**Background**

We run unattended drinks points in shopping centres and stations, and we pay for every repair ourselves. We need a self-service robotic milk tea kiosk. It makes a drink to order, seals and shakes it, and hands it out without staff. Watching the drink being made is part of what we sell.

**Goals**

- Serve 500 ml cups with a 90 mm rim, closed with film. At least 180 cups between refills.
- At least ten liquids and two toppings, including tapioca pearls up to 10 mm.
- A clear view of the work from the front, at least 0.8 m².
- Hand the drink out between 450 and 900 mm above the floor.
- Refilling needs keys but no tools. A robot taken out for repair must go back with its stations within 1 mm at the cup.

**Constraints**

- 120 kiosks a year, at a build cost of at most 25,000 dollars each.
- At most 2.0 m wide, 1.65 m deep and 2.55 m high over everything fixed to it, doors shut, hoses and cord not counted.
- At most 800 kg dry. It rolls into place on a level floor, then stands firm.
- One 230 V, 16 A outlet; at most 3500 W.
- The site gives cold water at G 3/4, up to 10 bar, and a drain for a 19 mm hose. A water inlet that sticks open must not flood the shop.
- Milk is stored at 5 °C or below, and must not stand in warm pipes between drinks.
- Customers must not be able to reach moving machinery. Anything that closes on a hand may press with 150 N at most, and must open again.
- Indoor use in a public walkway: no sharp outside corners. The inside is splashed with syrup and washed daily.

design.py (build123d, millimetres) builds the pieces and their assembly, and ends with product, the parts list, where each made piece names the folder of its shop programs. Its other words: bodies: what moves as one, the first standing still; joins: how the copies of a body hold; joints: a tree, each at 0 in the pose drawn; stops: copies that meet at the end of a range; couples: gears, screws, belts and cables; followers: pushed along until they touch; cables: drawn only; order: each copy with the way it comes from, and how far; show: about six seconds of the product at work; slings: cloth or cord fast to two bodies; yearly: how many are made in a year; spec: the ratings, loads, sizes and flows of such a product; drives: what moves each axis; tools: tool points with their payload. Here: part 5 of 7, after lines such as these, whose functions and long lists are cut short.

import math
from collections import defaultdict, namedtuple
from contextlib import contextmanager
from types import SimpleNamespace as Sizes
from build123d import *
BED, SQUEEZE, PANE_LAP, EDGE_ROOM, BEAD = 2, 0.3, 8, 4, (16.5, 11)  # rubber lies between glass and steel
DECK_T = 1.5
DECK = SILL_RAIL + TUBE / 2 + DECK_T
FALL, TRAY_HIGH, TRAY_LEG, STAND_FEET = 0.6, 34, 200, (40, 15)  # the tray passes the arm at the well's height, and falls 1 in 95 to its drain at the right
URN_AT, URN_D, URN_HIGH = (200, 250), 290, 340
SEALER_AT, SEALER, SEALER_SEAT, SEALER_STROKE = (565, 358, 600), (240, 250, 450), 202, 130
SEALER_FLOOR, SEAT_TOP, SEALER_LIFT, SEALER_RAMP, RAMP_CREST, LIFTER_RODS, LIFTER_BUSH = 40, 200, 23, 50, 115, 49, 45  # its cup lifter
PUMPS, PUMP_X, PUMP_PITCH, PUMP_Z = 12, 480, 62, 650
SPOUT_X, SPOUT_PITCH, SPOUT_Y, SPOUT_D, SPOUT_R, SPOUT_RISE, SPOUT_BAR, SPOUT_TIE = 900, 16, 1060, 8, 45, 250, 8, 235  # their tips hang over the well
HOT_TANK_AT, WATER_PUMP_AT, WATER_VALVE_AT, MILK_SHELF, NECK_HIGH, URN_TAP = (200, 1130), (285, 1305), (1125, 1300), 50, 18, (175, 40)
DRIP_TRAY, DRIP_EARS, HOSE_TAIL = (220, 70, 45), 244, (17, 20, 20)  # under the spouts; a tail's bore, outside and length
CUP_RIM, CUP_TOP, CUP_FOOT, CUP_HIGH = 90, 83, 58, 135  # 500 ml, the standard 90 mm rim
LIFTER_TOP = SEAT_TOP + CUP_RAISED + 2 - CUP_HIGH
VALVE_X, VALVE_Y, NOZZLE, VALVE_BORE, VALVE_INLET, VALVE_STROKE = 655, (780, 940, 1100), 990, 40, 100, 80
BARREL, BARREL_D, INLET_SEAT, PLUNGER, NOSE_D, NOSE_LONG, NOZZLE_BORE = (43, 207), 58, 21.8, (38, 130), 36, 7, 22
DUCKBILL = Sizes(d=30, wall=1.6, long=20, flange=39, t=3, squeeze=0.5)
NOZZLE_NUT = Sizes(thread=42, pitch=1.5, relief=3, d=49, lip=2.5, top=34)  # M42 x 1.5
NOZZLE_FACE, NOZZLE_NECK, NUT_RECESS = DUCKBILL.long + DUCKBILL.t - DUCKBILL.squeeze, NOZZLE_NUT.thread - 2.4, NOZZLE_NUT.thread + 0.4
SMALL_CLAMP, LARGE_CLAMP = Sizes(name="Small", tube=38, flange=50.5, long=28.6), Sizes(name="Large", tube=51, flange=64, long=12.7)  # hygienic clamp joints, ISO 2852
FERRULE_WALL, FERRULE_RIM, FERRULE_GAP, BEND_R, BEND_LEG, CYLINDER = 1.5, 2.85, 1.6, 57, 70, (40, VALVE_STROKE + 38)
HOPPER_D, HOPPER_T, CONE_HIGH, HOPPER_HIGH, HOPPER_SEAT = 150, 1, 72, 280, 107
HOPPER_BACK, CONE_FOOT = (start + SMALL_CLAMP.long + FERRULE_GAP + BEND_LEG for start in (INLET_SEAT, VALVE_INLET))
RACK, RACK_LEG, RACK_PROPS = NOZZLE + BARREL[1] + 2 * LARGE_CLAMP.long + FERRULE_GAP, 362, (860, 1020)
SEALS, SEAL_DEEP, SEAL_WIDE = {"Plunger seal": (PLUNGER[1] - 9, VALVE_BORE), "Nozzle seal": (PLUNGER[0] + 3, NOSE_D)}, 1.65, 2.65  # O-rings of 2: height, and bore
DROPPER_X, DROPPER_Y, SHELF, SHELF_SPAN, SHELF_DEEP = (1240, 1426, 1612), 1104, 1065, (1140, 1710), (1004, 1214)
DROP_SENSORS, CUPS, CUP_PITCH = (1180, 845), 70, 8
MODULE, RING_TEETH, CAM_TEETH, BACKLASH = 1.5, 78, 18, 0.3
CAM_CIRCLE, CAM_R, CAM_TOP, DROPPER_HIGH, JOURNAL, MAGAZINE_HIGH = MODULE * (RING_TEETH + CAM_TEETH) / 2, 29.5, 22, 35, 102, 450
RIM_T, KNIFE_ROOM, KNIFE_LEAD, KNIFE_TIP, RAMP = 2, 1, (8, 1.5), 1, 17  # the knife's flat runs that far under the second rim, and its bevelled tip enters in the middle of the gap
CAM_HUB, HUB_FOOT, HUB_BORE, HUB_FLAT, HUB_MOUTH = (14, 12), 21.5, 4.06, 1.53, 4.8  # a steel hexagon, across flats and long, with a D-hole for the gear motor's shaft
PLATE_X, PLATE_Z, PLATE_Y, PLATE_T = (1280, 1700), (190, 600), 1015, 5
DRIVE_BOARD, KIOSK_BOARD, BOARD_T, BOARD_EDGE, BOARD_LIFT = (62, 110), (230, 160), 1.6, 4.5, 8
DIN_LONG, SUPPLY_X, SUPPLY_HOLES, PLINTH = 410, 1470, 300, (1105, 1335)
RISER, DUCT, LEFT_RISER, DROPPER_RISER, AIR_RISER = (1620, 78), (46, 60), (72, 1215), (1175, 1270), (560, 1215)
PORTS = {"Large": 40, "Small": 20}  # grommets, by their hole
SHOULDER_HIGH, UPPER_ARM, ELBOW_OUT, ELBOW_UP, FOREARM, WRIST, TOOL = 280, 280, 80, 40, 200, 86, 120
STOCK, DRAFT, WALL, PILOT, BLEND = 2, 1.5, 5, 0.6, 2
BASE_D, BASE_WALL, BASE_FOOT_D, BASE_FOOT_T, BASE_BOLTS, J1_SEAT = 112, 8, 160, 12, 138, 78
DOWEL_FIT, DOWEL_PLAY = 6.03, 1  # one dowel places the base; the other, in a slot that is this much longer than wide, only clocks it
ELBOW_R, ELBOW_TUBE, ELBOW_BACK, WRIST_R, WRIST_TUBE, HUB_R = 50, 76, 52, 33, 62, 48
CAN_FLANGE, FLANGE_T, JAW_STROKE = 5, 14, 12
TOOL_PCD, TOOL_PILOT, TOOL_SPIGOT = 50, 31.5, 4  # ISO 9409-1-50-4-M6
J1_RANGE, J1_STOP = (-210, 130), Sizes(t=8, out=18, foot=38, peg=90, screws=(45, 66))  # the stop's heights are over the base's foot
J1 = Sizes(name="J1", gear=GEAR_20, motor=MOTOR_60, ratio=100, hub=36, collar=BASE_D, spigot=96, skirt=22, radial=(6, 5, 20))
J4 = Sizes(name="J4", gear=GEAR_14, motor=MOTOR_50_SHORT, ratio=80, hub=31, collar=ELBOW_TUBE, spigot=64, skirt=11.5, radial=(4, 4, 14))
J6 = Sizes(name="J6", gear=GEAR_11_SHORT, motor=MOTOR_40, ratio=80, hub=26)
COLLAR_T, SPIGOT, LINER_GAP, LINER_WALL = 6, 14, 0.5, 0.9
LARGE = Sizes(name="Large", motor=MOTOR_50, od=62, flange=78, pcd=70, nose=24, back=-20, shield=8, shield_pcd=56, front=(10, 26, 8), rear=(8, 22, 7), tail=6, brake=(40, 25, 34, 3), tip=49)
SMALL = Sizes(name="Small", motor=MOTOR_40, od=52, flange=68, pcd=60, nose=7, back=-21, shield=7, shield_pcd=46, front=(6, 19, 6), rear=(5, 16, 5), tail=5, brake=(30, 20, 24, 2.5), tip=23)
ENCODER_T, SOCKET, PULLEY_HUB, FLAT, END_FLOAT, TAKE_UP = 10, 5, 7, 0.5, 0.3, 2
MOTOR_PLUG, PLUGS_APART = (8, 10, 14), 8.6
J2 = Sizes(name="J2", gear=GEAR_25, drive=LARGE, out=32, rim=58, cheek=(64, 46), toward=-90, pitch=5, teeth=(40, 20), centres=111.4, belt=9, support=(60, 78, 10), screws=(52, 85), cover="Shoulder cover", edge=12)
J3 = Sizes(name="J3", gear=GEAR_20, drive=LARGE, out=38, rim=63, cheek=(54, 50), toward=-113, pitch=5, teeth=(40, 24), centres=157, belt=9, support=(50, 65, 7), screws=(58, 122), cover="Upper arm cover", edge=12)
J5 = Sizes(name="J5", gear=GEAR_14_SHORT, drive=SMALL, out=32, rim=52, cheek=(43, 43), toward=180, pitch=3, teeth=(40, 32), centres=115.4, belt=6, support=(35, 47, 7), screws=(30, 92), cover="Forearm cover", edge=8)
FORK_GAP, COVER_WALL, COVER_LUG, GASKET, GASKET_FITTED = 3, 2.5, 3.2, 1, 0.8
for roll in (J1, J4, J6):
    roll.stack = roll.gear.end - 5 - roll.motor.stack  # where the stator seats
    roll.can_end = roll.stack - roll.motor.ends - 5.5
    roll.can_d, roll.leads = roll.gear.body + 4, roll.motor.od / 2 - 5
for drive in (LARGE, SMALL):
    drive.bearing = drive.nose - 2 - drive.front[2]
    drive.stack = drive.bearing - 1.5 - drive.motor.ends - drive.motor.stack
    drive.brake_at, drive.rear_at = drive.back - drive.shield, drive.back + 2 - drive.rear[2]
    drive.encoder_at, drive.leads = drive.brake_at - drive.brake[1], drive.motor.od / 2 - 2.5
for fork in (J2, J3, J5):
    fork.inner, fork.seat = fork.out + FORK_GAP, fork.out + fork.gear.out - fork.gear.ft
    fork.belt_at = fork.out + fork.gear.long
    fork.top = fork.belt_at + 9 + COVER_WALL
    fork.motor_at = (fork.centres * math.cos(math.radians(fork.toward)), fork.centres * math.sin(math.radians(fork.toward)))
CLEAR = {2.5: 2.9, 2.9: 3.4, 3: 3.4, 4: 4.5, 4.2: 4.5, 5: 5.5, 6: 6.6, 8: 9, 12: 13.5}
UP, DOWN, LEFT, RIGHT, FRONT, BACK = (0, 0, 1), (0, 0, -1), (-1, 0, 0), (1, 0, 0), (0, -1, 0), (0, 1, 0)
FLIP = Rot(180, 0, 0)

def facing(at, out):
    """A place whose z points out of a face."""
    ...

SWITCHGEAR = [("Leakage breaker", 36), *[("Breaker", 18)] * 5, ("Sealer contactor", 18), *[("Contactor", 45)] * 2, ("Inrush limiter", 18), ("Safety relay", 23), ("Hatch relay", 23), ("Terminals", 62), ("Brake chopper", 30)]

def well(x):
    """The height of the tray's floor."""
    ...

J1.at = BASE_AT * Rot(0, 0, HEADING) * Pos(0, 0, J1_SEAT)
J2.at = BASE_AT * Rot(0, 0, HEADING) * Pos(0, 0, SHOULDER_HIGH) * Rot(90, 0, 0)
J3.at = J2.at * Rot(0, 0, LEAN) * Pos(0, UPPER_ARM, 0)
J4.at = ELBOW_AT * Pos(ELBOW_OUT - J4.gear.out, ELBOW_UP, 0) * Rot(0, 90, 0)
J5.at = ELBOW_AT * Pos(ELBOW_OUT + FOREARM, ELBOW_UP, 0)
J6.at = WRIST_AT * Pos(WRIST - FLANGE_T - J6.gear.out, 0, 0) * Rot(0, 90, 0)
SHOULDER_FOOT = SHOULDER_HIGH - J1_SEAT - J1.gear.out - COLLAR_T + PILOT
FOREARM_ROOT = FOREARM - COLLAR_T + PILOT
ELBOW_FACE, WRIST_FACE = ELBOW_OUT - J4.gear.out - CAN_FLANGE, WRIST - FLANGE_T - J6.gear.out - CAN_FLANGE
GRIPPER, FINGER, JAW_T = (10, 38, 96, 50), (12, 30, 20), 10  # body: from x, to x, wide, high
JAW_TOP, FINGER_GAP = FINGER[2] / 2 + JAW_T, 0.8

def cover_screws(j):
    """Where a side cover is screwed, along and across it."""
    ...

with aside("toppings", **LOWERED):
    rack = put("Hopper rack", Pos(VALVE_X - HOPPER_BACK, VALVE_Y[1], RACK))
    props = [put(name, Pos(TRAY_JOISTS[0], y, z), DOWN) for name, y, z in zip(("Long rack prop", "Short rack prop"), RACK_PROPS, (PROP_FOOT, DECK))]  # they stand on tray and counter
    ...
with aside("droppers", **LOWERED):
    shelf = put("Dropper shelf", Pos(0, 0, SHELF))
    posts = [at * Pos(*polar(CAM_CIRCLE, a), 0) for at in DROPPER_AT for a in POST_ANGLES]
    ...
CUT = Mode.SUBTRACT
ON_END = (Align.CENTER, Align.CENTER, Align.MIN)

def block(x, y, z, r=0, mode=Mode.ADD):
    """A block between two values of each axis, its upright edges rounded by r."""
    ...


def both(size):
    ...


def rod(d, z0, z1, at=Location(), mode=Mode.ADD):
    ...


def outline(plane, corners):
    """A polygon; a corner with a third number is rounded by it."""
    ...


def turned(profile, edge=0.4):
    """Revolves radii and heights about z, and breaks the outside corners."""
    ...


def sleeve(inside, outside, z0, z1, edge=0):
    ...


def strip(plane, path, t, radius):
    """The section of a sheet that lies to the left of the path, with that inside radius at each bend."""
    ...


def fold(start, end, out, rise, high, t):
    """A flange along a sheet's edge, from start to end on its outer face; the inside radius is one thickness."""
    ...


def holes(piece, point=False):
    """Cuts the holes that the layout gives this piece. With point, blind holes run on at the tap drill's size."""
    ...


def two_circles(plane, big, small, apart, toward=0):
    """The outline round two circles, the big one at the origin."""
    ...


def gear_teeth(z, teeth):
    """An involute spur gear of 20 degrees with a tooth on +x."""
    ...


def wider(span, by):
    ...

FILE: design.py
def make_sealer_reels():
    with BuildPart() as part:
        for side in (-1, 1):
            axle = Pos(62 * side, 0, 550) * Rot(90, 0, 0)
            for d, near, far in ((120, -38, -34), (84, -34, 62), (120, 62, 66)):
                rod(d, near, far, axle)
            rod(12, -38, 66, axle, CUT)
        block(both(124), (-60, 32), (591, 591.6))  # the film
    return part.part


def make_sealer_tray():
    low, top = SEALER_FLOOR + SEALER_LIFT + 1, LIFTER_TOP - 2 + LIFTER_BUSH
    with BuildPart() as part:
        block(both(129.8), (SEALER_STROKE - 60, SEALER_SEAT), (SEAT_TOP - 10, SEAT_TOP))
        rod(108, SEAT_TOP - 20, SEAT_TOP, Pos(0, SEALER_SEAT))
        rod(CUP_TOP + 2, SEAT_TOP - 20, SEAT_TOP, Pos(0, SEALER_SEAT), CUT)
        block(both(60), (SEALER_STROKE - 60, 80), (SEAT_TOP, SEAT_TOP + 12))
        for x in both(2 * LIFTER_RODS):  # the lifter's rods, with a collar at each end of its way
            for d, z0, z1 in ((6, low, SEAT_TOP - 20), (10, low - 3, low), (10, top, top + 3)):
                rod(d, z0, z1, Pos(x, SEALER_SEAT))
    return part.part


def make_sealer_lifter():
    """A plate under the cup, with a shoe that rides on the ramp."""
    plate = (LIFTER_TOP - 2, LIFTER_TOP)
    with BuildPart() as part:
        rod(CUP_FOOT + 6, *plate, Pos(0, SEALER_SEAT))
        block(both(2 * LIFTER_RODS), wider((SEALER_SEAT, SEALER_SEAT), 5), plate)
        block(both(16), (RAMP_CREST - 10, SEALER_SEAT), plate)
        block(both(16), (RAMP_CREST - 10, RAMP_CREST), (SEALER_FLOOR + SEALER_LIFT, LIFTER_TOP))
        for x in both(2 * LIFTER_RODS):
            for d, mode in ((12, Mode.ADD), (6.1, CUT)):
                rod(d, plate[0], plate[0] + LIFTER_BUSH, Pos(x, SEALER_SEAT), mode)
    return part.part


def make_sealer_stand():
    side, (foot, arch) = SEALER[0] / 2 + 13, STAND_FEET
    left, right = (round(well(SEALER_AT[0] + x) - SEALER_AT[2], 1) for x in (-side, side - 2))
    with BuildPart() as part:
        extrude(strip(Plane.XZ, [(side, right), (side, 0), (-side, 0), (-side, left)], 2, 2), SEALER[1] / 2, both=True)
        block(both(3 * side), both(SEALER[1] - 2 * foot), (right, left + arch), mode=CUT)  # spills run through between its feet
        holes("Sealer stand")
    return part.part


def make_urn():
    r, top, tap = URN_D / 2 - 12, URN_HIGH - 40, Pos(0, 0, URN_TAP[1]) * Rot(-90, 0, 0)
    with BuildPart() as part:
        turned([(0, 14), (r, 14), (r, top), (r - 14, top), (r - 14, 30), (0, 30)], 0)
        rod(22, r - 5, URN_TAP[0] - 14, tap)  # its tap, at the rear
        rod(9, r, URN_TAP[0], tap)
        block(both(14), (r + 12, r + 18), (URN_TAP[1], URN_TAP[1] + 40), 2)
        rod(6, r - 16, URN_TAP[0], tap, CUT)
    return part.part


def make_urn_foot():
    with BuildPart() as part:
        sleeve(URN_D - 60, URN_D - 18, 0, 14, 2)
    return part.part


def make_urn_lid():
    r, z = URN_D / 2, URN_HIGH - 40
    with BuildPart() as part:
        turned([(0, z), (r, z), (r, z + 20), (r - 10, z + 32), (r - 28, z + 32), (r - 34, z + 24), (50, z + 24), (44, URN_HIGH), (0, URN_HIGH)], 1.5)
        with Locations((0, 0, z + 24)):
            with PolarLocations(80, 4, 15):
                Box(70, 14, 12, align=ON_END)
    return part.part


def make_urn_bail():
    across, r, pivot = Plane.XZ.rotated((0, 0, 62)), URN_D / 2 + 1, URN_HIGH - 64
    with BuildPart() as part:
        extrude(strip(across, [(-r, pivot), (-r, URN_HIGH + 64), (r, URN_HIGH + 64), (r, pivot)], 8, 70), 13, both=True)
        for turn in (62, 242):
            eye = Rot(0, 0, turn) * Pos(0, 0, pivot) * Rot(0, 90, 0)
            for d, near, far in ((22, URN_D / 2 - 12, r), (27, r, r + 9), (10, r + 9, r + 11)):  # boss, round eye and rivet head
                rod(d, near, far, eye)
    return part.part


# ================================================================ Electrics
def board(piece, size):
    with BuildPart() as part:
        block(both(size[0]), both(size[1]), (0, BOARD_T))
        holes(piece)
    return part.part


def grommet(hole):
    r = hole / 2
    with BuildPart() as part:
        turned([(r - 3, -4), (r - 1, -4), (r + 0.5, -1.5), (r + 0.5, -1), (r - 0.05, -1), (r - 0.05, 1), (r + 3, 1), (r + 3, 3), (r - 3, 3)], 0.5)  # the cone leads its lip through the hole
    return part.part


def din_unit(piece):
    """A device that clips on a 35 mm top-hat rail."""
    wide = both(dict(SWITCHGEAR)[piece])
    with BuildPart() as part:
        block(wide, both(84), (3, 50))
        block(wide, both(45), (50, 68))
        block(wide, both(28), (3, 7.5), mode=CUT)
        block(wide, both(35), (6.5, 7.5), mode=CUT)
        block((wide[0] + 3, wide[1] - 3), both(8), (68, 76))
    return part.part


def make_drive_board():
    return board("Drive board", DRIVE_BOARD)


def make_kiosk_board():
    return board("Kiosk board", KIOSK_BOARD)


def make_electrical_plate():
    with BuildPart() as part:
        block(PLATE_X, (-PLATE_Z[1], -PLATE_Z[0]), (0, PLATE_T), 4)
        holes("Electrical plate")
    return part.part


def make_din_rail():
    with BuildPart() as part:
        extrude(strip(Plane.YZ, [(-17.5, 6.5), (-13.5, 6.5), (-13.5, 0), (13.5, 0), (13.5, 6.5), (17.5, 6.5)], 1, 0.2), DIN_LONG / 2, both=True)
        holes("DIN rail")
    return part.part


def make_isolator():
    with BuildPart() as part:
        block(both(60), both(60), (0, 55), 4)
        block(both(6.1), both(6.1), (0, 20), mode=CUT)
        holes("Isolator")
    return part.part


def make_isolator_handle():
    with BuildPart() as part:
        block(both(66), both(66), (0, 3), 5)
        rod(50, 3, 14)
        block(both(48), both(12), (14, 32), 4)
        block(both(6), both(6), (-18, 0))
        holes("Isolator handle")
    return part.part


def make_leakage_breaker():
    return din_unit("Leakage breaker")


def make_breaker():
    return din_unit("Breaker")


def make_contactor():
    return din_unit("Contactor")


def make_sealer_contactor():
    return din_unit("Sealer contactor")


def make_inrush_limiter():
    return din_unit("Inrush limiter")


def make_hatch_relay():
    return din_unit("Hatch relay")


def make_safety_relay():
    return din_unit("Safety relay")


def make_terminals():
    return din_unit("Terminals")


def make_brake_chopper():
    return din_unit("Brake chopper")

def make_earth_lug():
    with BuildPart() as part:
        rod(10, 0, 1)
        block((-12, 0), both(5), (0, 1))
        rod(5.5, -20, -10, Pos(0, 0, 2.75) * Rot(0, 90, 0))
        holes("Earth lug")
    return part.part


def make_spring_washer_m5():
    with BuildPart() as part:
        sleeve(5.1, 9.2, 0, 1.2)
        block((-5, 0), both(0.5), (0, 1.2), mode=CUT)
    return part.part


def make_lead_grommet():
    with BuildPart() as part:
        sleeve(3.2, 3.95, 0, 11)
    return part.part


def make_hose_bush():
    with BuildPart() as part:
        turned([(4.5, -5.5), (5.95, -5.5), (5.95, 0), (7.5, 0), (7.5, 2), (4.5, 2)], 0.4)
    return part.part


def make_cable_duct():
    with BuildPart() as part:
        block(both(DUCT[0]), (0, DUCT[1]), (0, 1060), 2)
        block(both(DUCT[0] - 3), (1.5, DUCT[1] - 1.5), (0, 1060), 1, CUT)
    return part.part


def make_large_grommet():
    return grommet(PORTS["Large"])


def make_small_grommet():
    return grommet(PORTS["Small"])


def make_air_manifold():
    with BuildPart() as part:
        block(both(124), both(64), (0, 5), 3)
        block(both(96), both(64), (5, 24))
        with Locations((0, 0, 24)):
            with GridLocations(19, 0, 5, 1):
                Box(16, 80, 26, align=ON_END)
        holes("Air manifold")
    return part.part


# ================================================================ Dosing and cup droppers
def pipe_along(path, d, wall):
    with BuildSketch(Plane(path @ 0, z_dir=path % 0)) as section:
        Circle(d / 2)
        Circle(d / 2 - wall, mode=CUT)
    sweep(section.sketch, path)


CONE_INSIDE = [(SMALL_CLAMP.tube / 2 - FERRULE_WALL, HOPPER_T), (23, HOPPER_T), (HOPPER_D / 2 - HOPPER_T, CONE_HIGH - 10), (HOPPER_D / 2 - HOPPER_T, CONE_HIGH)]
LID_INSIDE = [(0, 24), (16, 24), (HOPPER_D / 2 - 12, 0), (HOPPER_D / 2 + 2.5, 0), (HOPPER_D / 2 + 2.5, -12)]
SPUN_R, SPOUT_FOOT, SPOUT_TIP, ROD_END = 2, 30, 20, NOZZLE + PLUNGER[1] - RACK - 2


def make_spout():
    with BuildPart() as part:
        with BuildLine(Plane.YZ) as path:
            Line((0, -SPOUT_FOOT), (0, SPOUT_RISE))
            ThreePointArc((0, SPOUT_RISE), (-SPOUT_R, SPOUT_RISE + SPOUT_R), (-2 * SPOUT_R, SPOUT_RISE))
            Line((-2 * SPOUT_R, SPOUT_RISE), (-2 * SPOUT_R, SPOUT_RISE - SPOUT_TIP))
        pipe_along(path.wire(), SPOUT_D, 1)
    return part.part


def make_spout_bar():
    with BuildPart() as part:
        block(wider((0, SPOUT_PITCH * (PUMPS - 1)), 30), both(26), (0, SPOUT_BAR), 5)
        holes("Spout bar")
    return part.part


def make_spout_tie():
    with BuildPart() as part:
        block((-10, SPOUT_PITCH * (PUMPS - 1) + 10), both(20), (0, 3), 5)
        holes("Spout tie")
    return part.part


def make_drip_tray():
    (wide, deep, high), (inside, outside, tail) = DRIP_TRAY, HOSE_TAIL
    with BuildPart() as part:
        block(both(wide), (-deep, 0), (-high, 0), 6)
        block(both(DRIP_EARS + 20), (-DECK_T, 0), (-24, 0))
        block(both(wide - 2), (1 - deep, -1), (1 - high, 0), 5, CUT)
        rod(outside, -high - tail, -high, Pos(0, -deep / 2))
        rod(inside, -high - tail, 1 - high, Pos(0, -deep / 2), CUT)
        holes("Drip tray")
    return part.part


def gasket_bead(size, foot, high):
    """The section of a gasket's bead, or of its groove in a ferrule."""
    return [(size.flange / 2 - inward, z) for inward, z in ((5, foot), (4.2, foot + high), (2.8, foot + high), (2, foot))]


def flange_section(size, long):
    """A ferrule's half section; the back of its flange is a cone of 20 degrees."""
    r, rim = size.tube / 2, size.flange / 2
    return [(r - FERRULE_WALL, 0), *gasket_bead(size, 0, 1), (rim, 0), (rim, FERRULE_RIM), (r, FERRULE_RIM + (rim - r) * math.tan(math.radians(20))), (r, long), (r - FERRULE_WALL, long)]


def ferrule(size, long):
    with BuildPart() as part:
        turned(flange_section(size, long), 0)
    return part.part


def hand_clamp(size, side):
    """One of two hinged halves; a swing bolt and its wing nut draw their groove over the flanges."""
    rim, inside, slope = size.flange / 2, size.tube / 2 + 2.5, math.tan(math.radians(20))
    mouth, root = (FERRULE_GAP / 2 + FERRULE_RIM + (rim - r) * slope for r in (inside, rim + 1.5))
    with BuildPart() as part:
        turned([(inside, -8), (rim + 5, -8), (rim + 5, 8), (inside, 8), (inside, mouth), (rim + 1.5, root), (rim + 1.5, -root), (inside, -mouth)], 0.8)
        rod(12, -6, 6, Pos(0, -rim - 8))  # the hinge
        block(both(20), (rim + 2, rim + 18), both(14), 2)
        rod(12, 10, 26, Pos(0, rim + 11) * Rot(0, 90, 0))
        block((20, 36), (rim - 3, rim + 25), both(3), 5)
        split(bisect_by=Plane.YZ, keep=side)
    return part.part


def clamp_gasket(size):
    inside, rim, face = size.tube / 2 - FERRULE_WALL, size.flange / 2, (FERRULE_GAP + SQUEEZE) / 2
    upper = [(inside, face), *gasket_bead(size, face, 1 - SQUEEZE / 2), (rim, face)]
    with BuildPart() as part:
        turned([(r, -z) for r, z in upper] + upper[::-1], 0)
    return part.part


def make_small_ferrule():
    return ferrule(SMALL_CLAMP, SMALL_CLAMP.long)


def make_large_ferrule():
    return ferrule(LARGE_CLAMP, LARGE_CLAMP.long)


def make_small_clamp():
    return hand_clamp(SMALL_CLAMP, Keep.TOP)


def make_small_clamp_jaw():
    return hand_clamp(SMALL_CLAMP, Keep.BOTTOM)


def make_large_clamp():
    return hand_clamp(LARGE_CLAMP, Keep.TOP)


def make_large_clamp_jaw():
    return hand_clamp(LARGE_CLAMP, Keep.BOTTOM)


def make_small_clamp_gasket():
    return clamp_gasket(SMALL_CLAMP)


def make_large_clamp_gasket():
    return clamp_gasket(LARGE_CLAMP)


def make_feed_bend():
    end = ferrule(SMALL_CLAMP, BEND_LEG - BEND_R)
    with BuildPart() as part:
        with BuildLine(Plane.XZ) as path:
            CenterArc((BEND_R, BEND_R), BEND_R, 180, 90)
        pipe_along(path.wire(), SMALL_CLAMP.tube, FERRULE_WALL)
        with Locations(facing((0, 0, BEND_LEG), DOWN), facing((BEND_LEG, 0, 0), LEFT)):
            add(end)
    return part.part


def make_hopper():
    with BuildPart() as part:
        sleeve(HOPPER_D - 2 * HOPPER_T, HOPPER_D, 0, HOPPER_HIGH)
    return part.part


def make_hopper_cone():
    with BuildPart() as part:
        revolve(strip(Plane.XZ, CONE_INSIDE[::-1], HOPPER_T, SPUN_R), Axis.Z)
    return part.part


def make_hopper_lid():
    with BuildPart() as part:
        revolve(strip(Plane.XZ, LID_INSIDE, HOPPER_T, SPUN_R), Axis.Z)
    return part.part


def make_hopper_rack():
    leg, foot = RACK_LEG - VALVE_X + HOPPER_BACK, DECK - RACK
    with BuildPart() as part:
        extrude(strip(Plane.XZ, [(HOPPER_BACK + 40, 14), (HOPPER_BACK + 40, 2), (leg, 2), (leg, foot), (leg + 35, foot)], 2, 2), VALVE_Y[2] - VALVE_Y[1] + 88, both=True)
        holes("Hopper rack")
    return part.part


def make_valve_body():
    (foot, top), r, waist, neck = BARREL, VALVE_BORE / 2, BARREL_D / 2, LARGE_CLAMP.tube / 2
    with BuildPart() as part:
        turned([(r, foot), (r + 3, foot), (r + 3, VALVE_INLET - 30), (waist, VALVE_INLET - 24), (waist, VALVE_INLET + 24), (neck, VALVE_INLET + 28), (neck, top), (r + 1, top), (r, top - 3)], 0.5)  # the cone leads the O-rings in
        holes("Valve body")
    return part.part


def make_nozzle():
    r, nose, seat, foot = NOZZLE_BORE / 2, NOSE_D / 2, VALVE_BORE / 2, BARREL[0]
    crest, neck, shoulder, run_out = NOZZLE_NUT.thread / 2, NOZZLE_NECK / 2, NOZZLE_NUT.top, NOZZLE_NUT.top - NOZZLE_NUT.relief
    with BuildPart() as part:
        turned([(r, NOZZLE_FACE), (crest - 1, NOZZLE_FACE), (crest, NOZZLE_FACE + 1), (crest, run_out), (neck, run_out), (neck, shoulder), (seat + 3, shoulder), (seat + 3, foot),
                (seat - 0.03, foot), (seat - 0.03, foot + 2), (nose + 0.8, foot + 2), (nose, foot), (nose, PLUNGER[0] - 0.5), (r, run_out)], 0.3)
    return part.part


def make_nozzle_nut():
    """Knurled outside."""
    n, floor = NOZZLE_NUT, DUCKBILL.long
    lip, root = DUCKBILL.d / 2 + 0.5, n.thread / 2
    with BuildPart() as part:
        turned([(lip, floor - n.lip), (n.d / 2, floor - n.lip), (n.d / 2, n.top), (root, n.top), (root, floor), (lip, floor)], 0.3)
        rod(NUT_RECESS, floor, floor + n.relief, mode=CUT)
    return part.part


def make_duckbill():
    """Its lips part under the plunger's push, and shut when it draws."""
    d, root = DUCKBILL.d, DUCKBILL.long - DUCKBILL.squeeze / 2
    rows = [(0, d, 3.6, 1.7), (root, d, d, d / 2 - 0.1)]
    with BuildPart() as part:
        lofted(Plane.XY, rows)
        lofted(Plane.XY, rows, DUCKBILL.wall, CUT)
        sleeve(d - 2 * DUCKBILL.wall - 0.3, DUCKBILL.flange, root, root + DUCKBILL.t)
    return part.part


def make_plunger():
    (tip, top), r, nose = PLUNGER, VALVE_BORE / 2 - 0.12, NOSE_D / 2 - 0.12
    with BuildPart() as part:
        turned([(0, tip), (nose, tip), (nose, tip + NOSE_LONG), (r, tip + NOSE_LONG + r - nose), (r, top), (0, top)])
        with BuildSketch(Plane.XZ):
            with Locations(*[(d / 2, z) for z, d in SEALS.values()]):
                Rectangle(2 * SEAL_DEEP, SEAL_WIDE)
        revolve(axis=Axis.Z, mode=CUT)
        holes("Plunger", point=True)
    return part.part


def make_plunger_seal():
    with BuildPart() as part:
        Torus(VALVE_BORE / 2 - 1, 1)
    return part.part


def make_nozzle_seal():
    with BuildPart() as part:
        Torus(NOSE_D / 2 - 1, 1)
    return part.part


def make_air_cylinder():
    wide, long = CYLINDER
    with BuildPart() as part:
        block(both(wide), both(90), (0, 5), 4)
        block(both(wide), both(wide), (5, long), 4)
        rod(25, 16, 26 + VALVE_STROKE, mode=CUT)
        rod(12.1, 0, 16, mode=CUT)
        holes("Air cylinder")
    return part.part


def make_air_cylinder_rod():
    with BuildPart() as part:
        turned([(0, ROD_END - 16), (4, ROD_END - 16), (4, ROD_END), (6, ROD_END), (6, 16), (12.45, 16), (12.45, 26), (0, 26)], 0)
    return part.part


def make_dropper_shelf():
    (left, right), (front, rear), foot = SHELF_SPAN, SHELF_DEEP, DECK - SHELF
    path = [(right - 36, foot), (right, foot), (right, 2), (left, 2), (left, foot), (left + 36, foot)]
    with BuildPart() as part:
        extrude(strip(Plane.XZ.offset(-front - 4), path, 2, 2), rear - front - 4, BACK)
        fold((left + 8, front + 4, 0), (right - 8, front + 4, 0), FRONT, UP, 72, 2)
        holes("Dropper shelf")
    return part.part


def make_sensor_bracket():
    with BuildPart() as part:
        extrude(strip(Plane.YZ, [(0, DROP_SENSORS[1] + 14 - DECK), (0, 0), (28, 0)], DECK_T, DECK_T), DROPPER_X[2] - DROPPER_X[1] + 25, both=True)
        holes("Sensor bracket")
    return part.part


def make_dropper_lid():
    with BuildPart() as part:
        block(both(DROPPER_X[2] - DROPPER_X[0] + 160), (-68, 94), (0, 3), 12)
        holes("Dropper lid")
    return part.part


def cam(driven):
    """In one turn the stack drops from the knife to the ledge; the knife comes in again over the lowest rim, and its ramp pushes that cup off."""
    lead, drop = KNIFE_LEAD
    with BuildPart() as part:
        with BuildSketch(Plane.XY.offset(CAM_TOP)):
            Circle(CAM_R)
            Rectangle(CAM_R, 2 * CAM_R, align=(Align.MAX, Align.CENTER), mode=Mode.INTERSECT)
        extrude(amount=-20)
        with Locations(Pos(0, CAM_R, CAM_TOP - drop - KNIFE_TIP) * Rot(RAMP, 0, 0)):
            Box(3 * CAM_R, 5 * CAM_R, 20, align=(Align.CENTER, Align.CENTER, Align.MAX), mode=CUT)  # the ramp under the knife
        extrude(outline(Plane.XZ, [(0, CAM_TOP - drop), (0, CAM_TOP), (-lead, CAM_TOP)]), CAM_R, BACK, mode=CUT)  # its lead-in
        with BuildSketch(Plane.XY.offset(CAM_TOP + KNIFE_ROOM - CUP_PITCH)):
            Circle(CAM_R)
            with Locations((4, 0)):
                Rectangle(CAM_R, 2 * CAM_R, align=(Align.MIN, Align.CENTER), mode=Mode.INTERSECT)
        extrude(amount=-3)  # the ledge
        rod(2 * CAM_R - 9, 0.3, CAM_TOP)
        extrude(gear_teeth(CAM_TOP, CAM_TEETH), DROPPER_HIGH - 0.3 - CAM_TOP, UP)
        if driven:
            with BuildSketch(Plane.XY.offset(HUB_FOOT)):
                RegularPolygon(CAM_HUB[0] / 2 + 0.1, 6, major_radius=False)
            extrude(amount=DROPPER_HIGH, mode=CUT)
            rod(CAM_HUB[0] + 3, HUB_FOOT + CAM_HUB[1], DROPPER_HIGH, mode=CUT)
        else:
            rod(8.4, 0, DROPPER_HIGH, mode=CUT)
    return part.part


def make_driven_cam():
    return cam(True)


def make_idle_cam():
    return cam(False)


def make_cam_hub():
    flats, long = CAM_HUB
    with BuildPart() as part:
        with BuildSketch():
            RegularPolygon(flats / 2, 6, major_radius=False)
            Circle(HUB_BORE / 2, mode=CUT)
            with Locations((HUB_FLAT, 0)):
                Rectangle(1, HUB_BORE, align=(Align.MIN, Align.CENTER))
        extrude(amount=long)
        with Locations(Pos(0, 0, long) * FLIP):
            Cone(HUB_MOUTH / 2, 0, HUB_MOUTH / 2, align=ON_END, mode=CUT)  # leads the shaft in
    return part.part


def make_ring_gear():
    with BuildPart() as part:
        extrude(gear_teeth(DROPPER_HIGH - 10.2, RING_TEETH), 10, UP)
        rod(JOURNAL, CAM_TOP, DROPPER_HIGH, mode=CUT)
    return part.part


def make_magazine_socket():
    r, throat, shoulder, top = JOURNAL / 2 - 0.1, CUP_RIM / 2 + 0.75, DROPPER_HIGH - 10.3, DROPPER_HIGH + 28
    with BuildPart() as part:
        turned([(throat, CAM_TOP + 0.5), (r + 4, CAM_TOP + 0.5), (r + 4, shoulder), (r, shoulder), (r, DROPPER_HIGH + 3), (r - 0.5, DROPPER_HIGH + 4), (r - 0.5, top), (r - 1.7, top), (throat, top - 14)])
    return part.part


def make_magazine():
    with BuildPart() as part:
        sleeve(JOURNAL, JOURNAL + 8, 0, MAGAZINE_HIGH)
    return part.part


def make_cup():
    r, foot, floor = CUP_TOP / 2 - 0.05, CUP_FOOT / 2, 2 - CUP_HIGH
    with BuildPart() as part:
        turned([(0, floor), (foot, floor), (r, -JAW_T), (r, 0), (CUP_RIM / 2, 0), (CUP_RIM / 2, 2), (r - 0.6, 2), (r - 0.6, -JAW_T), (foot - 0.6, floor + 0.6), (0, floor + 0.6)], 0)
    return part.part


def make_cup_stack():
    top, floor, wall, rim = CUPS * CUP_PITCH, RIM_T - CUP_HIGH, CUP_TOP / 2, CUP_RIM / 2
    gaps = [(r, k * CUP_PITCH + z) for k in range(2) for r, z in ((rim, RIM_T), (wall, RIM_T), (wall, CUP_PITCH), (rim, CUP_PITCH))]
    with BuildPart() as part:
        turned([(0, floor), (CUP_FOOT / 2, floor), (wall, 0), (rim, 0), *gaps, (rim, top), (wall, top), (CUP_FOOT / 2, top + floor), (0, top + floor)], 0)  # the rims over the lowest two
    return part.part


def make_gear_motor():
    with BuildPart() as part:
        rod(25, 0, 56)
        block(both(9), both(46), (0, 2), 4)
        rod(7, -2.5, 0)
        rod(4.05, -2.5, 8, mode=CUT)
        rod(10.1, 4, 8, mode=CUT)
        holes("Gear motor")
    return part.part


def make_gear_motor_shaft():
    with BuildPart() as part:
        rod(4, -16, 7.9)
        rod(10, 4.1, 7.9)
        block((1.5, 3), both(5), (-16, -4), mode=CUT)
    return part.part


# ================================================================ The arm's castings; extra is the machining stock on their faces
def drafted(r, z0, z1, at=Location(), mode=Mode.ADD):
    """A barrel that is r at z0 and narrows toward z1."""
    with Locations(at * Pos(0, 0, z0) * (FLIP if z1 < z0 else Location())):
        Cone(r, r - abs(z1 - z0) * math.tan(math.radians(DRAFT)), abs(z1 - z0), align=ON_END, mode=mode)


def cheeks(j, extra):
    for side in (1, -1):
        extrude(two_circles(Plane.XY.offset(side * j.inner), *j.cheek, j.centres, j.toward), j.rim + extra - j.inner, (0, 0, side), taper=DRAFT)


def belt_room(j):
    """The pocket in a cheek, round the bosses of the cover's screws."""
    deep = j.rim - j.seat + 6
    with BuildPart() as room:
        extrude(two_circles(Plane.XY, j.cheek[0] - 6.5, j.cheek[1] - 6.5, j.centres), deep, UP, taper=-DRAFT)
        for x, y in cover_screws(j):
            drafted(4.7, -1, deep + 1, Pos(x, y), CUT)
        fillet([e for e in room.edges() if e.geom_type != GeomType.LINE and 1 < e.center().Z < deep - 1], BLEND + 0.5)
        fillet(room.edges().group_by(Axis.Z)[0], BLEND)
    return room.part


def belt_rooms(j, room):
    """The pockets of both cheeks, and the cored hole on the axis."""
    floor = j.seat + 1.5
    for side, turn in ((1, Location()), (-1, FLIP)):
        add(Rot(0, 0, j.toward) * turn * Pos(0, 0, floor) * room, mode=CUT)
        drafted(min(j.gear.body, j.support[1]) / 2 - STOCK, side * floor, side * j.inner, mode=CUT)


def motor_room(j, r):
    at = Pos(*j.motor_at)
    if r:
        rod(2 * r, -j.inner, j.inner, at)
    rod(j.drive.od + TAKE_UP - 2 * STOCK, -j.seat - 1.5, j.seat + 1.5, at)


def hub(j, r, extra, at=Location()):
    for side in (1, -1):
        drafted(r, 0, side * (j.out + PILOT + extra), at)


def hub_room(j, at=Location()):
    rod(j.support[1] - 5 - 2 * STOCK, -j.out - PILOT - STOCK, j.out - 6 - STOCK, at)


def lofted(plane, rows, wall=0, mode=Mode.ADD):
    """Through rounded sections along the plane's z: place, width, height, corner radius."""
    sections = []
    for at, wide, high, r in rows:
        with BuildSketch(plane.offset(at)) as section:
            RectangleRounded(wide - 2 * wall, high - 2 * wall, r - wall)
        sections.append(section.sketch.face())
    loft(sections, mode=mode)


AHEAD = Rot(0, 90, 0)  # z along a link's x
J2_HUB = Pos(0, -UPPER_ARM)
NECK_WAY = Vector(*J3.motor_at) - J2_HUB.position
NECK = Plane(J2_HUB.position, x_dir=NECK_WAY.cross(Vector(UP)), z_dir=NECK_WAY)
NECK_ROWS = [(22, 78, 48, 18), (58, 60, 56, 20), (96, 57, 60, 20), (138, 66, 72, 24)]
FOREARM_ROWS = [(-176, 72, 72, 35), (-140, 74, 78, 22), (-100, 74, 76, 14), (-62, 74, 62, 12)]
ALONG_FOREARM = Plane((0, 0, 0), x_dir=UP, z_dir=RIGHT)


def shoulder_outside(extra):
    room = belt_room(J2)
    with BuildPart() as part:
        cheeks(J2, extra)
        rod(2 * J2.cheek[1] - 4, -J2.inner, J2.inner, Pos(*J2.motor_at))
        foot = -SHOULDER_FOOT
        revolve(outline(Plane.XY, [(0, foot - extra), (BASE_D / 2, foot - extra), (BASE_D / 2, foot + 20, 14), (40, foot + 58), (0, foot + 58)]), Axis.Y)
        belt_rooms(J2, room)
    return part.part


def shoulder_room():
    with BuildPart() as part:
        foot, r = -SHOULDER_FOOT, J1.spigot / 2 - STOCK
        revolve(outline(Plane.XY, [(0, foot - STOCK), (r, foot - STOCK), (r, foot + 15), (33, foot + 27), (30, foot + 56), (0, foot + 56)]), Axis.Y)
        motor_room(J2, J2.cheek[1] - 2 - WALL)
    return part.part


def upper_arm_outside(extra):
    room = belt_room(J3)
    with BuildPart() as part:
        cheeks(J3, extra)
        rod(78, -J3.inner, J3.inner, Pos(*J3.motor_at))
        fillet([e for e in part.edges().filter_by(GeomType.CIRCLE) if abs(e.radius - 39) < 0.01], BLEND + 1)
        hub(J2, HUB_R, extra, J2_HUB)
        lofted(NECK, NECK_ROWS)
        fillet(part.edges(Select.NEW), 2 * BLEND)
        belt_rooms(J3, room)
    return part.part


def upper_arm_room():
    with BuildPart() as part:
        motor_room(J3, 39 - WALL)
        lofted(NECK, [(16, 60, 42, 14), (58, *NECK_ROWS[1][1:]), (96, *NECK_ROWS[2][1:]), (134, 62, 68, 22)], WALL)
        hub_room(J2, J2_HUB)
    return part.part


def elbow_outside(extra):
    with BuildPart() as part:
        hub(J3, ELBOW_R, 10, Rot(0, 0, -45))
        rod(ELBOW_TUBE, -ELBOW_BACK - 10, ELBOW_FACE + 10, Pos(0, ELBOW_UP) * AHEAD * Rot(0, 0, 180))
        fillet(part.edges(Select.NEW), BLEND)
        block((-ELBOW_BACK - extra, ELBOW_FACE + extra), both(200), both(2 * (J3.out + PILOT + extra)), mode=Mode.INTERSECT)
    return part.part


def elbow_room():
    with BuildPart() as part:
        hub_room(J3)
        rod(J4.can_d - 2 * STOCK, -ELBOW_BACK - STOCK, ELBOW_FACE + STOCK, Pos(0, ELBOW_UP) * AHEAD)
    return part.part


def forearm_outside(extra):
    room = belt_room(J5)
    with BuildPart() as part:
        cheeks(J5, extra)
        lofted(ALONG_FOREARM, FOREARM_ROWS)
        fillet(part.edges(Select.NEW), 2 * BLEND)
        rod(ELBOW_TUBE, -FOREARM_ROOT - extra, -166, AHEAD)
        belt_rooms(J5, room)
    return part.part


def forearm_room():
    with BuildPart() as part:
        rod(J4.spigot - 2 * STOCK, -FOREARM_ROOT - STOCK, -168, AHEAD)
        lofted(ALONG_FOREARM, [(-174, 66, 66, 32), (-140, 72, 78, 22), (-100, 74, 76, 14), (-68, 74, 64, 12)], WALL)
        motor_room(J5, 0)
    return part.part


def wrist_outside(extra):
    with BuildPart() as part:
        hub(J5, WRIST_R, 10)
        rod(WRIST_TUBE, 0, WRIST_FACE + 10, AHEAD)
        fillet(part.edges(Select.NEW), 2 * BLEND)
        block((-2 * WRIST_R, WRIST_FACE + extra), both(200), both(2 * (J5.out + PILOT + extra)), mode=Mode.INTERSECT)
    return part.part


def wrist_room():
    with BuildPart() as part:
        hub_room(J5)
        rod(J6.can_d - 2 * STOCK, 6, WRIST_FACE + STOCK, AHEAD)
    return part.part


def link(piece, outside, room):
    with BuildPart() as part:
        add(outside(0))
        add(room(), mode=CUT)
        holes(piece, point=True)
    return part.part


def cover_room(j):
    (big, small), high = (r - 0.6 - COVER_WALL for r in j.cheek), j.top - j.rim - GASKET_FITTED - COVER_WALL
    with BuildPart() as room:
        extrude(two_circles(Plane.XY, big, small, j.centres), high, UP, taper=DRAFT)
        fillet(room.edges().group_by(Axis.Z)[-1], j.edge - COVER_WALL)
        with Locations(*cover_screws(j)):
            Cone(5.2, 5.2 + high * math.tan(math.radians(DRAFT)), high, align=ON_END, mode=CUT)
    return room.part


def side_cover(j):
    """A shell with a round edge; its four screws sit in scallops."""
    (big, small), high, room = (r - 0.6 for r in j.cheek), j.top - j.rim - GASKET_FITTED, cover_room(j)
    with BuildPart() as part:
        extrude(two_circles(Plane.XY, big, small, j.centres), high, UP, taper=DRAFT)
        fillet(part.edges().group_by(Axis.Z)[-1], j.edge)
        add(room, mode=CUT)
        for x, y in cover_screws(j):
            with BuildSketch(Plane.XY.offset(COVER_LUG)) as scallop:
                with Locations((x, y + math.copysign(5, y))):
                    SlotCenterToCenter(10, 6.4, rotation=90)
            extrude(scallop.sketch, high, UP, taper=-DRAFT, mode=CUT)
        holes(j.cover)
    return part.part


def gasket(j):
    big, small = (r - 0.6 for r in j.cheek)
    with BuildPart() as part:
        extrude(two_circles(Plane.XY, big, small, j.centres), GASKET, UP)
        with BuildSketch() as window:
            add(two_circles(Plane.XY, big - 5, small - 5, j.centres))
            with Locations(*cover_screws(j)):
                Circle(4.7, mode=CUT)
        extrude(window.sketch, GASKET, UP, mode=CUT)
        with Locations(*cover_screws(j)):
            Cylinder(CLEAR[3] / 2, GASKET, align=ON_END, mode=CUT)
    return part.part


def face_seal(j):
    """Its lip is pressed back 0.4 by the inside of the fork's cheek, outside the circle of the trunnion's screws."""
    r, gap = j.support[1] / 2 + 4.5, FORK_GAP - PILOT + 0.4
    with BuildPart() as part:
        turned([(r, 0), (r + 3.5, 0), (r + 3.5, 1), (r + 5.5, gap), (r + 4.3, gap), (r + 1.5, 1), (r, 1)], 0)
    return part.part


def make_shoulder():
    return link("Shoulder", shoulder_outside, shoulder_room)


def make_upper_arm():
    return link("Upper arm", upper_arm_outside, upper_arm_room)


def make_elbow():
    return link("Elbow", elbow_outside, elbow_room)


def make_forearm():
    return link("Forearm", forearm_outside, forearm_room)


def make_wrist():
    return link("Wrist", wrist_outside, wrist_room)


def make_shoulder_cover():
    return side_cover(J2)


def make_upper_arm_cover():
    return side_cover(J3)


def make_forearm_cover():
    return side_cover(J5)


def make_shoulder_cover_gasket():
    return gasket(J2)


def make_upper_arm_cover_gasket():
    return gasket(J3)


def make_forearm_cover_gasket():
    return gasket(J5)


def make_j2_face_seal():
    return face_seal(J2)


def make_j3_face_seal():
    return face_seal(J3)


def make_j5_face_seal():
    return face_seal(J5)


def make_elbow_cap():
    r = ELBOW_TUBE / 2
    with BuildPart() as part:
        revolve(outline(Plane.XZ, [(r - 11, 0), (r, 0), (r, 15, 11), (0, 15), (0, 12.5), (r - 11, 12.5, 4)]), Axis.Z)
        with BuildSketch(Plane.XY.offset(4)):
            with PolarLocations(r, 4, 45):
                SlotCenterToCenter(10, 7)
        extrude(amount=15, mode=CUT)
        holes("Elbow cap")
    return part.part


def dowel_slot():
    with BuildSketch() as slot:
        with Locations((-BASE_BOLTS / 2, 0)):
            SlotCenterToCenter(DOWEL_PLAY, DOWEL_FIT)
    return slot.sketch


def make_arm_base():
    r, top, seat = BASE_D / 2, J1_SEAT - CAN_FLANGE, J1.can_d / 2 + 0.02
    with BuildPart() as part:
        turned([(r - BASE_WALL, 0), (BASE_FOOT_D / 2, 0), (BASE_FOOT_D / 2, BASE_FOOT_T), (r + 3, BASE_FOOT_T), (r, BASE_FOOT_T + 3), (r, top), (seat, top), (seat, top - 16), (r - BASE_WALL, top - 22)], 0.8)
        extrude(dowel_slot(), BASE_FOOT_T, mode=CUT)
        holes("Arm base", point=True)
    return part.part


def make_j1_stop():
    """It stands clear of the collar that turns past it."""
    s, barrel = J1_STOP, J1_SEAT - CAN_FLANGE - 1
    with BuildPart() as part:
        extrude(outline(Plane.XZ, [(0, s.foot), (s.out, s.foot, 2), (s.out, s.peg + 6, 2), (1, s.peg + 6), (1, barrel + 1), (0, barrel)]), s.t / 2, both=True)
        holes("J1 stop")
    return part.part


# ================================================================ The arm's joints
def roll_can(j):
    """Holds the stator in line with the reducer's body."""
    g, m, r = j.gear, j.motor, j.can_d / 2
    with BuildPart() as part:
        turned([(g.body / 2 + 0.02, 0), (g.od / 2, 0), (g.od / 2, -CAN_FLANGE), (r, -CAN_FLANGE), (r, j.can_end), (m.bore / 2 + 3, j.can_end), (m.bore / 2 + 3, j.can_end + 4),
                (m.od / 2 - m.rim + 0.4, j.can_end + 4), (m.od / 2 - m.rim + 0.4, j.stack), (m.od / 2 + 0.03, j.stack), (m.od / 2 + 0.03, -g.deep - 1), (g.body / 2 + 0.02, -g.deep - 1)])
        holes(j.name + " motor can", point=True)
    return part.part


def rotor_hub(j):
    g, seat = j.gear, j.motor.bore / 2 - 0.02
    with BuildPart() as part:
        turned([(g.bore / 2, g.end), (g.in_d / 2 + 0.02, g.end), (g.in_d / 2 + 0.02, g.end + 2), (g.in_d / 2 + 2, g.end + 2), (g.in_d / 2 + 2, g.end - 3), (seat, g.end - 3), (seat, g.end - j.hub), (g.bore / 2, g.end - j.hub)], 0.3)
        holes(j.name + " rotor hub")
    return part.part


def roll_collar(j):
    """Its skirt hides the reducer's screws and sheds splashes."""
    g, r, spigot = j.gear, j.collar / 2, j.spigot / 2
    top, hem, inside = g.out + COLLAR_T - PILOT, g.out - j.skirt, g.od / 2 + 1.5 if j is J1 else g.pcd / 2 + 3.5
    with BuildPart() as part:
        turned([(inside, hem), (r, hem), (r, top), (spigot, top), (spigot, top + SPIGOT), (spigot - 10, top + SPIGOT), (spigot - 10, top), (g.shaft / 2 + 1.5, top), (g.shaft / 2 + 1.5, g.out),
                (g.out_d / 2 + 0.02, g.out), (g.out_d / 2 + 0.02, g.out - PILOT), (inside, g.out - PILOT)])
        holes(j.name + " collar")
    return part.part


def cable_liner(j):
    """Keeps the harness off the spinning input shaft."""
    g, r = j.gear, j.gear.bore / 2 - LINER_GAP
    top, end = g.out + COLLAR_T - PILOT, g.end - j.hub - 4
    with BuildPart() as part:
        turned([(r - LINER_WALL, end), (r, end), (r, g.out + 1.6), (g.shaft / 2 + 1.4, g.out + 1.6), (g.shaft / 2 + 1.4, top), (r - LINER_WALL, top)], 0.3)
    return part.part


def trunnion_of(j):
    small, large, wide = j.support
    with BuildPart() as part:
        turned([(small / 2 - 5, j.out - wide), (small / 2 - 0.018, j.out - wide), (small / 2 - 0.018, j.out + 0.3), (small / 2 + 1.5, j.out + 0.3), (small / 2 + 1.5, j.inner + 0.5), (large / 2 + 0.48, j.inner + 0.5),
                (large / 2 + 0.48, j.seat), (large / 2 + 9.5, j.seat), (large / 2 + 9.5, j.seat + 4), (small / 2 - 5, j.seat + 4)], 0.5)
        holes(j.name + " trunnion")
    return part.part


def motor_can(d):
    m, r, seat = d.motor, d.od / 2, d.front[1] / 2
    with BuildPart() as part:
        turned([(m.od / 2 + 0.03, d.back), (r, d.back), (r, 0), (d.flange / 2, 0), (d.flange / 2, 4), (m.od / 2 + 3, 4), (m.od / 2 + 3, d.nose), (seat - 2.5, d.nose), (seat - 2.5, d.nose - 2), (seat, d.nose - 2),
                (seat, d.bearing), (m.od / 2 - m.rim + 0.4, d.bearing), (m.od / 2 - m.rim + 0.4, d.stack + m.stack), (m.od / 2 + 0.03, d.stack + m.stack)])
        holes(d.name + " motor can", point=True)
    return part.part


def end_shield(d):
    """Carries the rear bearing; the brake's disc rubs on its back."""
    seat, floor = d.rear[1] / 2 + 0.015, d.rear_at - END_FLOAT
    with BuildPart() as part:
        turned([(seat - 2.5, d.brake_at), (d.od / 2, d.brake_at), (d.od / 2, d.back), (d.motor.od / 2, d.back), (d.motor.od / 2, d.back + 2), (seat, d.back + 2), (seat, floor), (seat - 2.5, floor)])
        holes(d.name + " end shield")
    return part.part


def motor_shaft(d):
    m, end, floor = d.motor, d.encoder_at - 6, d.rear_at
    front, rear, rotor = d.front[0] / 2 + 0.003, d.rear[0] / 2 + 0.003, m.bore / 2 - 0.02
    with BuildPart() as part:
        turned([(0, end), (d.tail / 2 - 0.01, end), (d.tail / 2 - 0.01, floor - 1), (rear, floor), (rear, d.back + 2), (rear + 1.2, d.back + 2), (rear + 1.2, d.stack - 2), (rotor, d.stack - 2), (rotor, d.stack + m.stack + 2),
                (rotor + 1.2, d.stack + m.stack + 2), (rotor + 1.2, d.bearing - 1.5), (front + 1.2, d.bearing - 1.5), (front + 1.2, d.bearing), (front, d.bearing), (front, d.nose - 2), (front - 0.015, d.nose), (front - 0.015, d.tip), (0, d.tip)], 0.3)
        block((d.front[0] / 2 - FLAT, 9), both(12), (d.nose + 2, d.tip), mode=CUT)  # for the pulley's set screw
        block((d.tail / 2 - FLAT, 9), both(12), (end, d.brake_at + 1), mode=CUT)  # for the brake's disc
    return part.part


def make_j1_motor_can():
    return roll_can(J1)


def make_j4_motor_can():
    return roll_can(J4)


def make_j6_motor_can():
    return roll_can(J6)


def make_j1_rotor_hub():
    return rotor_hub(J1)


def make_j4_rotor_hub():
    return rotor_hub(J4)


def make_j6_rotor_hub():
    return rotor_hub(J6)


def make_j1_collar():
    return roll_collar(J1)


def make_j4_collar():
    return roll_collar(J4)


def make_j1_cable_liner():
    return cable_liner(J1)


def make_j4_cable_liner():
    return cable_liner(J4)


def make_j2_trunnion():
    return trunnion_of(J2)


def make_j3_trunnion():
    return trunnion_of(J3)


def make_j5_trunnion():
    return trunnion_of(J5)


def make_large_motor_can():
    return motor_can(LARGE)


def make_small_motor_can():
    return motor_can(SMALL)

def make_large_end_shield():
    return end_shield(LARGE)


def make_small_end_shield():
    return end_shield(SMALL)


def make_large_motor_shaft():
    return motor_shaft(LARGE)


def make_small_motor_shaft():
    return motor_shaft(SMALL)


def make_tool_flange():
    g, r, floor = J6.gear, TOOL_PILOT / 2 + 0.01, J6.gear.out + 3.5
    with BuildPart() as part:
        turned([(g.pcd / 2 + 3.2, g.ft + 0.5), (g.od / 2 + 0.5, g.ft + 0.5), (g.od / 2 + 0.5, g.out + FLANGE_T), (r, g.out + FLANGE_T), (r, floor), (g.shaft / 2 + 1.5, floor), (g.shaft / 2 + 1.5, g.out),
                (g.out_d / 2 + 0.02, g.out), (g.out_d / 2 + 0.02, g.out - PILOT), (g.pcd / 2 + 3.2, g.out - PILOT)])
        holes("Tool flange")
    return part.part


def make_gripper_plate():
    with BuildPart() as part:
        with BuildSketch(Plane.YZ):
            RectangleRounded(GRIPPER[2], GRIPPER[3], 6)
        extrude(amount=GRIPPER[0])
        rod(TOOL_PILOT - 0.02, -TOOL_SPIGOT, 0, AHEAD)
        holes("Gripper plate")
    return part.part


def make_gripper():
    with BuildPart() as part:
        with BuildSketch(Plane.YZ.offset(GRIPPER[0])):
            RectangleRounded(GRIPPER[2], GRIPPER[3], 4)
        extrude(amount=GRIPPER[1] - GRIPPER[0])
        for track in ((FINGER_GAP, FINGER_GAP + FINGER[1] + JAW_STROKE), (-FINGER_GAP - FINGER[1] - JAW_STROKE, -FINGER_GAP)):
            block((GRIPPER[1] - 5, GRIPPER[1]), track, both(10.1), mode=CUT)
            block((GRIPPER[1] - 10.05, GRIPPER[1] - 4.95), track, both(16.1), mode=CUT)
        block((GRIPPER[1] - 16.1, GRIPPER[1] - 10.05), both(2 * (20.1 + JAW_STROKE)), both(13.2), mode=CUT)
        for y in (-22, 22):
            rod(9, GRIPPER[3] / 2, GRIPPER[3] / 2 + 10, Pos(GRIPPER[0] + 11, y))  # push-in fittings
        holes("Gripper")
    return part.part


def gripper_finger(side):
    """It runs in a T-slot; its rack lies above or below that of the other finger."""
    along, rack = sorted((side * FINGER_GAP, side * (FINGER_GAP + FINGER[1]))), sorted((side * 0.2, side * 6.5))
    with BuildPart() as part:
        block((0.05, FINGER[0]), along, both(FINGER[2]))
        block((-5, 0.05), along, both(10))
        block((-10, -5), along, both(16))
        block((-10.2, -10), sorted((side * FINGER_GAP, side * 20)), rack)
        block((-16, -10.2), both(40), rack)
        holes("Left finger" if side > 0 else "Right finger")
    return part.part


def make_left_finger():
    return gripper_finger(1)


def make_right_finger():
    return gripper_finger(-1)


def make_jaw():
    cup = TOOL - GRIPPER[1]
    with BuildPart() as part:
        extrude(outline(Plane.XY, [(1, 2, 2), (20, 2, 4), (32, 13, 8), (cup + 30, 13), (cup + 30, 40, 3), (cup + 4, 55, 20), (cup - 26, 55, 20), (24, 33, 12), (1, 33, 2)]), JAW_T, UP)
        rod(CUP_TOP, 0, JAW_T, Pos(cup, 0), CUT)
        fillet(part.edges().filter_by(Axis.Z).sort_by_distance((cup + 30, 30, JAW_T / 2))[0], 1.5)
        holes("Jaw")
    return part.part


def reducer_housing(piece, g):
    """Circular spline and the outer ring of the crossed roller bearing."""
    with BuildPart() as part:
        turned([(g.shaft / 2 + 0.45, -g.deep), (g.body / 2, -g.deep), (g.body / 2, 0), (g.od / 2, 0), (g.od / 2, g.ft), (g.body / 2, g.ft), (g.body / 2, g.out - 1), (g.out_d / 2 + 0.05, g.out - 1),
                (g.out_d / 2 + 0.05, g.ft + 2), (g.out_d / 2 + 2.05, g.ft), (g.out_d / 2 + 0.05, g.ft - 2), (g.out_d / 2 + 0.05, 2), (g.shaft / 2 + 0.45, 2)], 0.5)
        holes(piece)
    return part.part


def reducer_output(piece, g):
    with BuildPart() as part:
        turned([(g.shaft / 2 + 0.05, 2.05), (g.out_d / 2, 2.05), (g.out_d / 2, g.ft - 2), (g.out_d / 2 + 2, g.ft), (g.out_d / 2, g.ft + 2), (g.out_d / 2, g.out), (g.shaft / 2 + 0.05, g.out)], 0.3)
        holes(piece)
    return part.part


def reducer_input(piece, g):
    with BuildPart() as part:
        turned([(g.bore / 2, g.end), (g.in_d / 2, g.end), (g.in_d / 2, -g.deep - 0.1), (g.shaft / 2, -g.deep - 0.1), (g.shaft / 2, g.out + 1), (g.bore / 2, g.out + 1)], 0.3)
        holes(piece)
    return part.part


def stator(m):
    with BuildPart() as part:
        sleeve(m.gap_d, m.od, 0, m.stack, 0.3)
        with PolarLocations(m.gap_d / 2, m.slots):
            Box(2.4, 1.2, m.stack, align=ON_END, mode=CUT)
    return part.part


def windings(m):
    inner, outer = m.gap_d + 2.6, m.od - 2 * m.rim
    with BuildPart() as part:
        for z in (-m.ends, m.stack):
            sleeve(inner, outer, z, z + m.ends, 1)
    return part.part


def rotor(m):
    with BuildPart() as part:
        sleeve(m.bore, m.gap_d - 2 * m.gap, -2, m.stack + 2, 0.3)
        with Locations((0, 0, -2)):
            with PolarLocations(m.gap_d / 2 - m.gap, m.slots + 2):
                Box(3, 0.5, m.stack + 4, align=ON_END, mode=CUT)  # between the magnets
    return part.part


def ring(piece, inside, outside, z0, z1, edge=0):
    with BuildPart() as part:
        sleeve(inside, outside, z0, z1, edge)
        holes(piece)
    return part.part


def bearing_ring(sizes, outer):
    small, large, wide = sizes
    between = small + 0.32 * (large - small)
    with BuildPart() as part:
        sleeve(*((between + 0.1, large) if outer else (small, between)), 0, wide, 0.2)
    return part.part


def brake(d):
    """Coil, springs and armature plate; the disc turns in the gap under them."""
    od, long, pcd, _ = d.brake
    with BuildPart() as part:
        sleeve(d.tail + 6, od, 4, long, 0.4)
        with PolarLocations(pcd / 2, 3):
            Cylinder(2.5, 4, align=ON_END)
        holes(d.name + " brake")
    return part.part


def brake_disc(d):
    with BuildPart() as part:
        rod(d.brake[2] - 7, 0, 4)
        rod(d.tail + 4.5, 4, 8)
        with BuildSketch():
            Circle(d.tail / 2)
            with Locations((d.tail / 2 - FLAT + 0.01, 0)):
                Rectangle(2, d.tail, align=(Align.MIN, Align.CENTER), mode=CUT)
        extrude(amount=8, mode=CUT)
    return part.part


def socket(at):
    """A keyed socket for the encoder's cable."""
    with BuildSketch(Plane(at)) as shell:
        Rectangle(7, 11)
        chamfer(shell.vertices()[0], 2)
        Rectangle(4.5, 6.5, mode=CUT)
    extrude(shell.sketch, SOCKET)


def make_motor_plug():
    """Both halves, latched."""
    wide, deep, long = MOTOR_PLUG
    with BuildPart() as part:
        block(both(wide), both(deep), (0, long - 5))
        block(both(wide - 1.4), both(deep - 1.4), (long - 5, long))
        chamfer(part.edges().filter_by(Axis.Z).group_by(Axis.Z)[-1][0], 1.5)  # the key
        block((0, wide / 2), both(3), (long - 5, long - 1))  # the latch
    return part.part
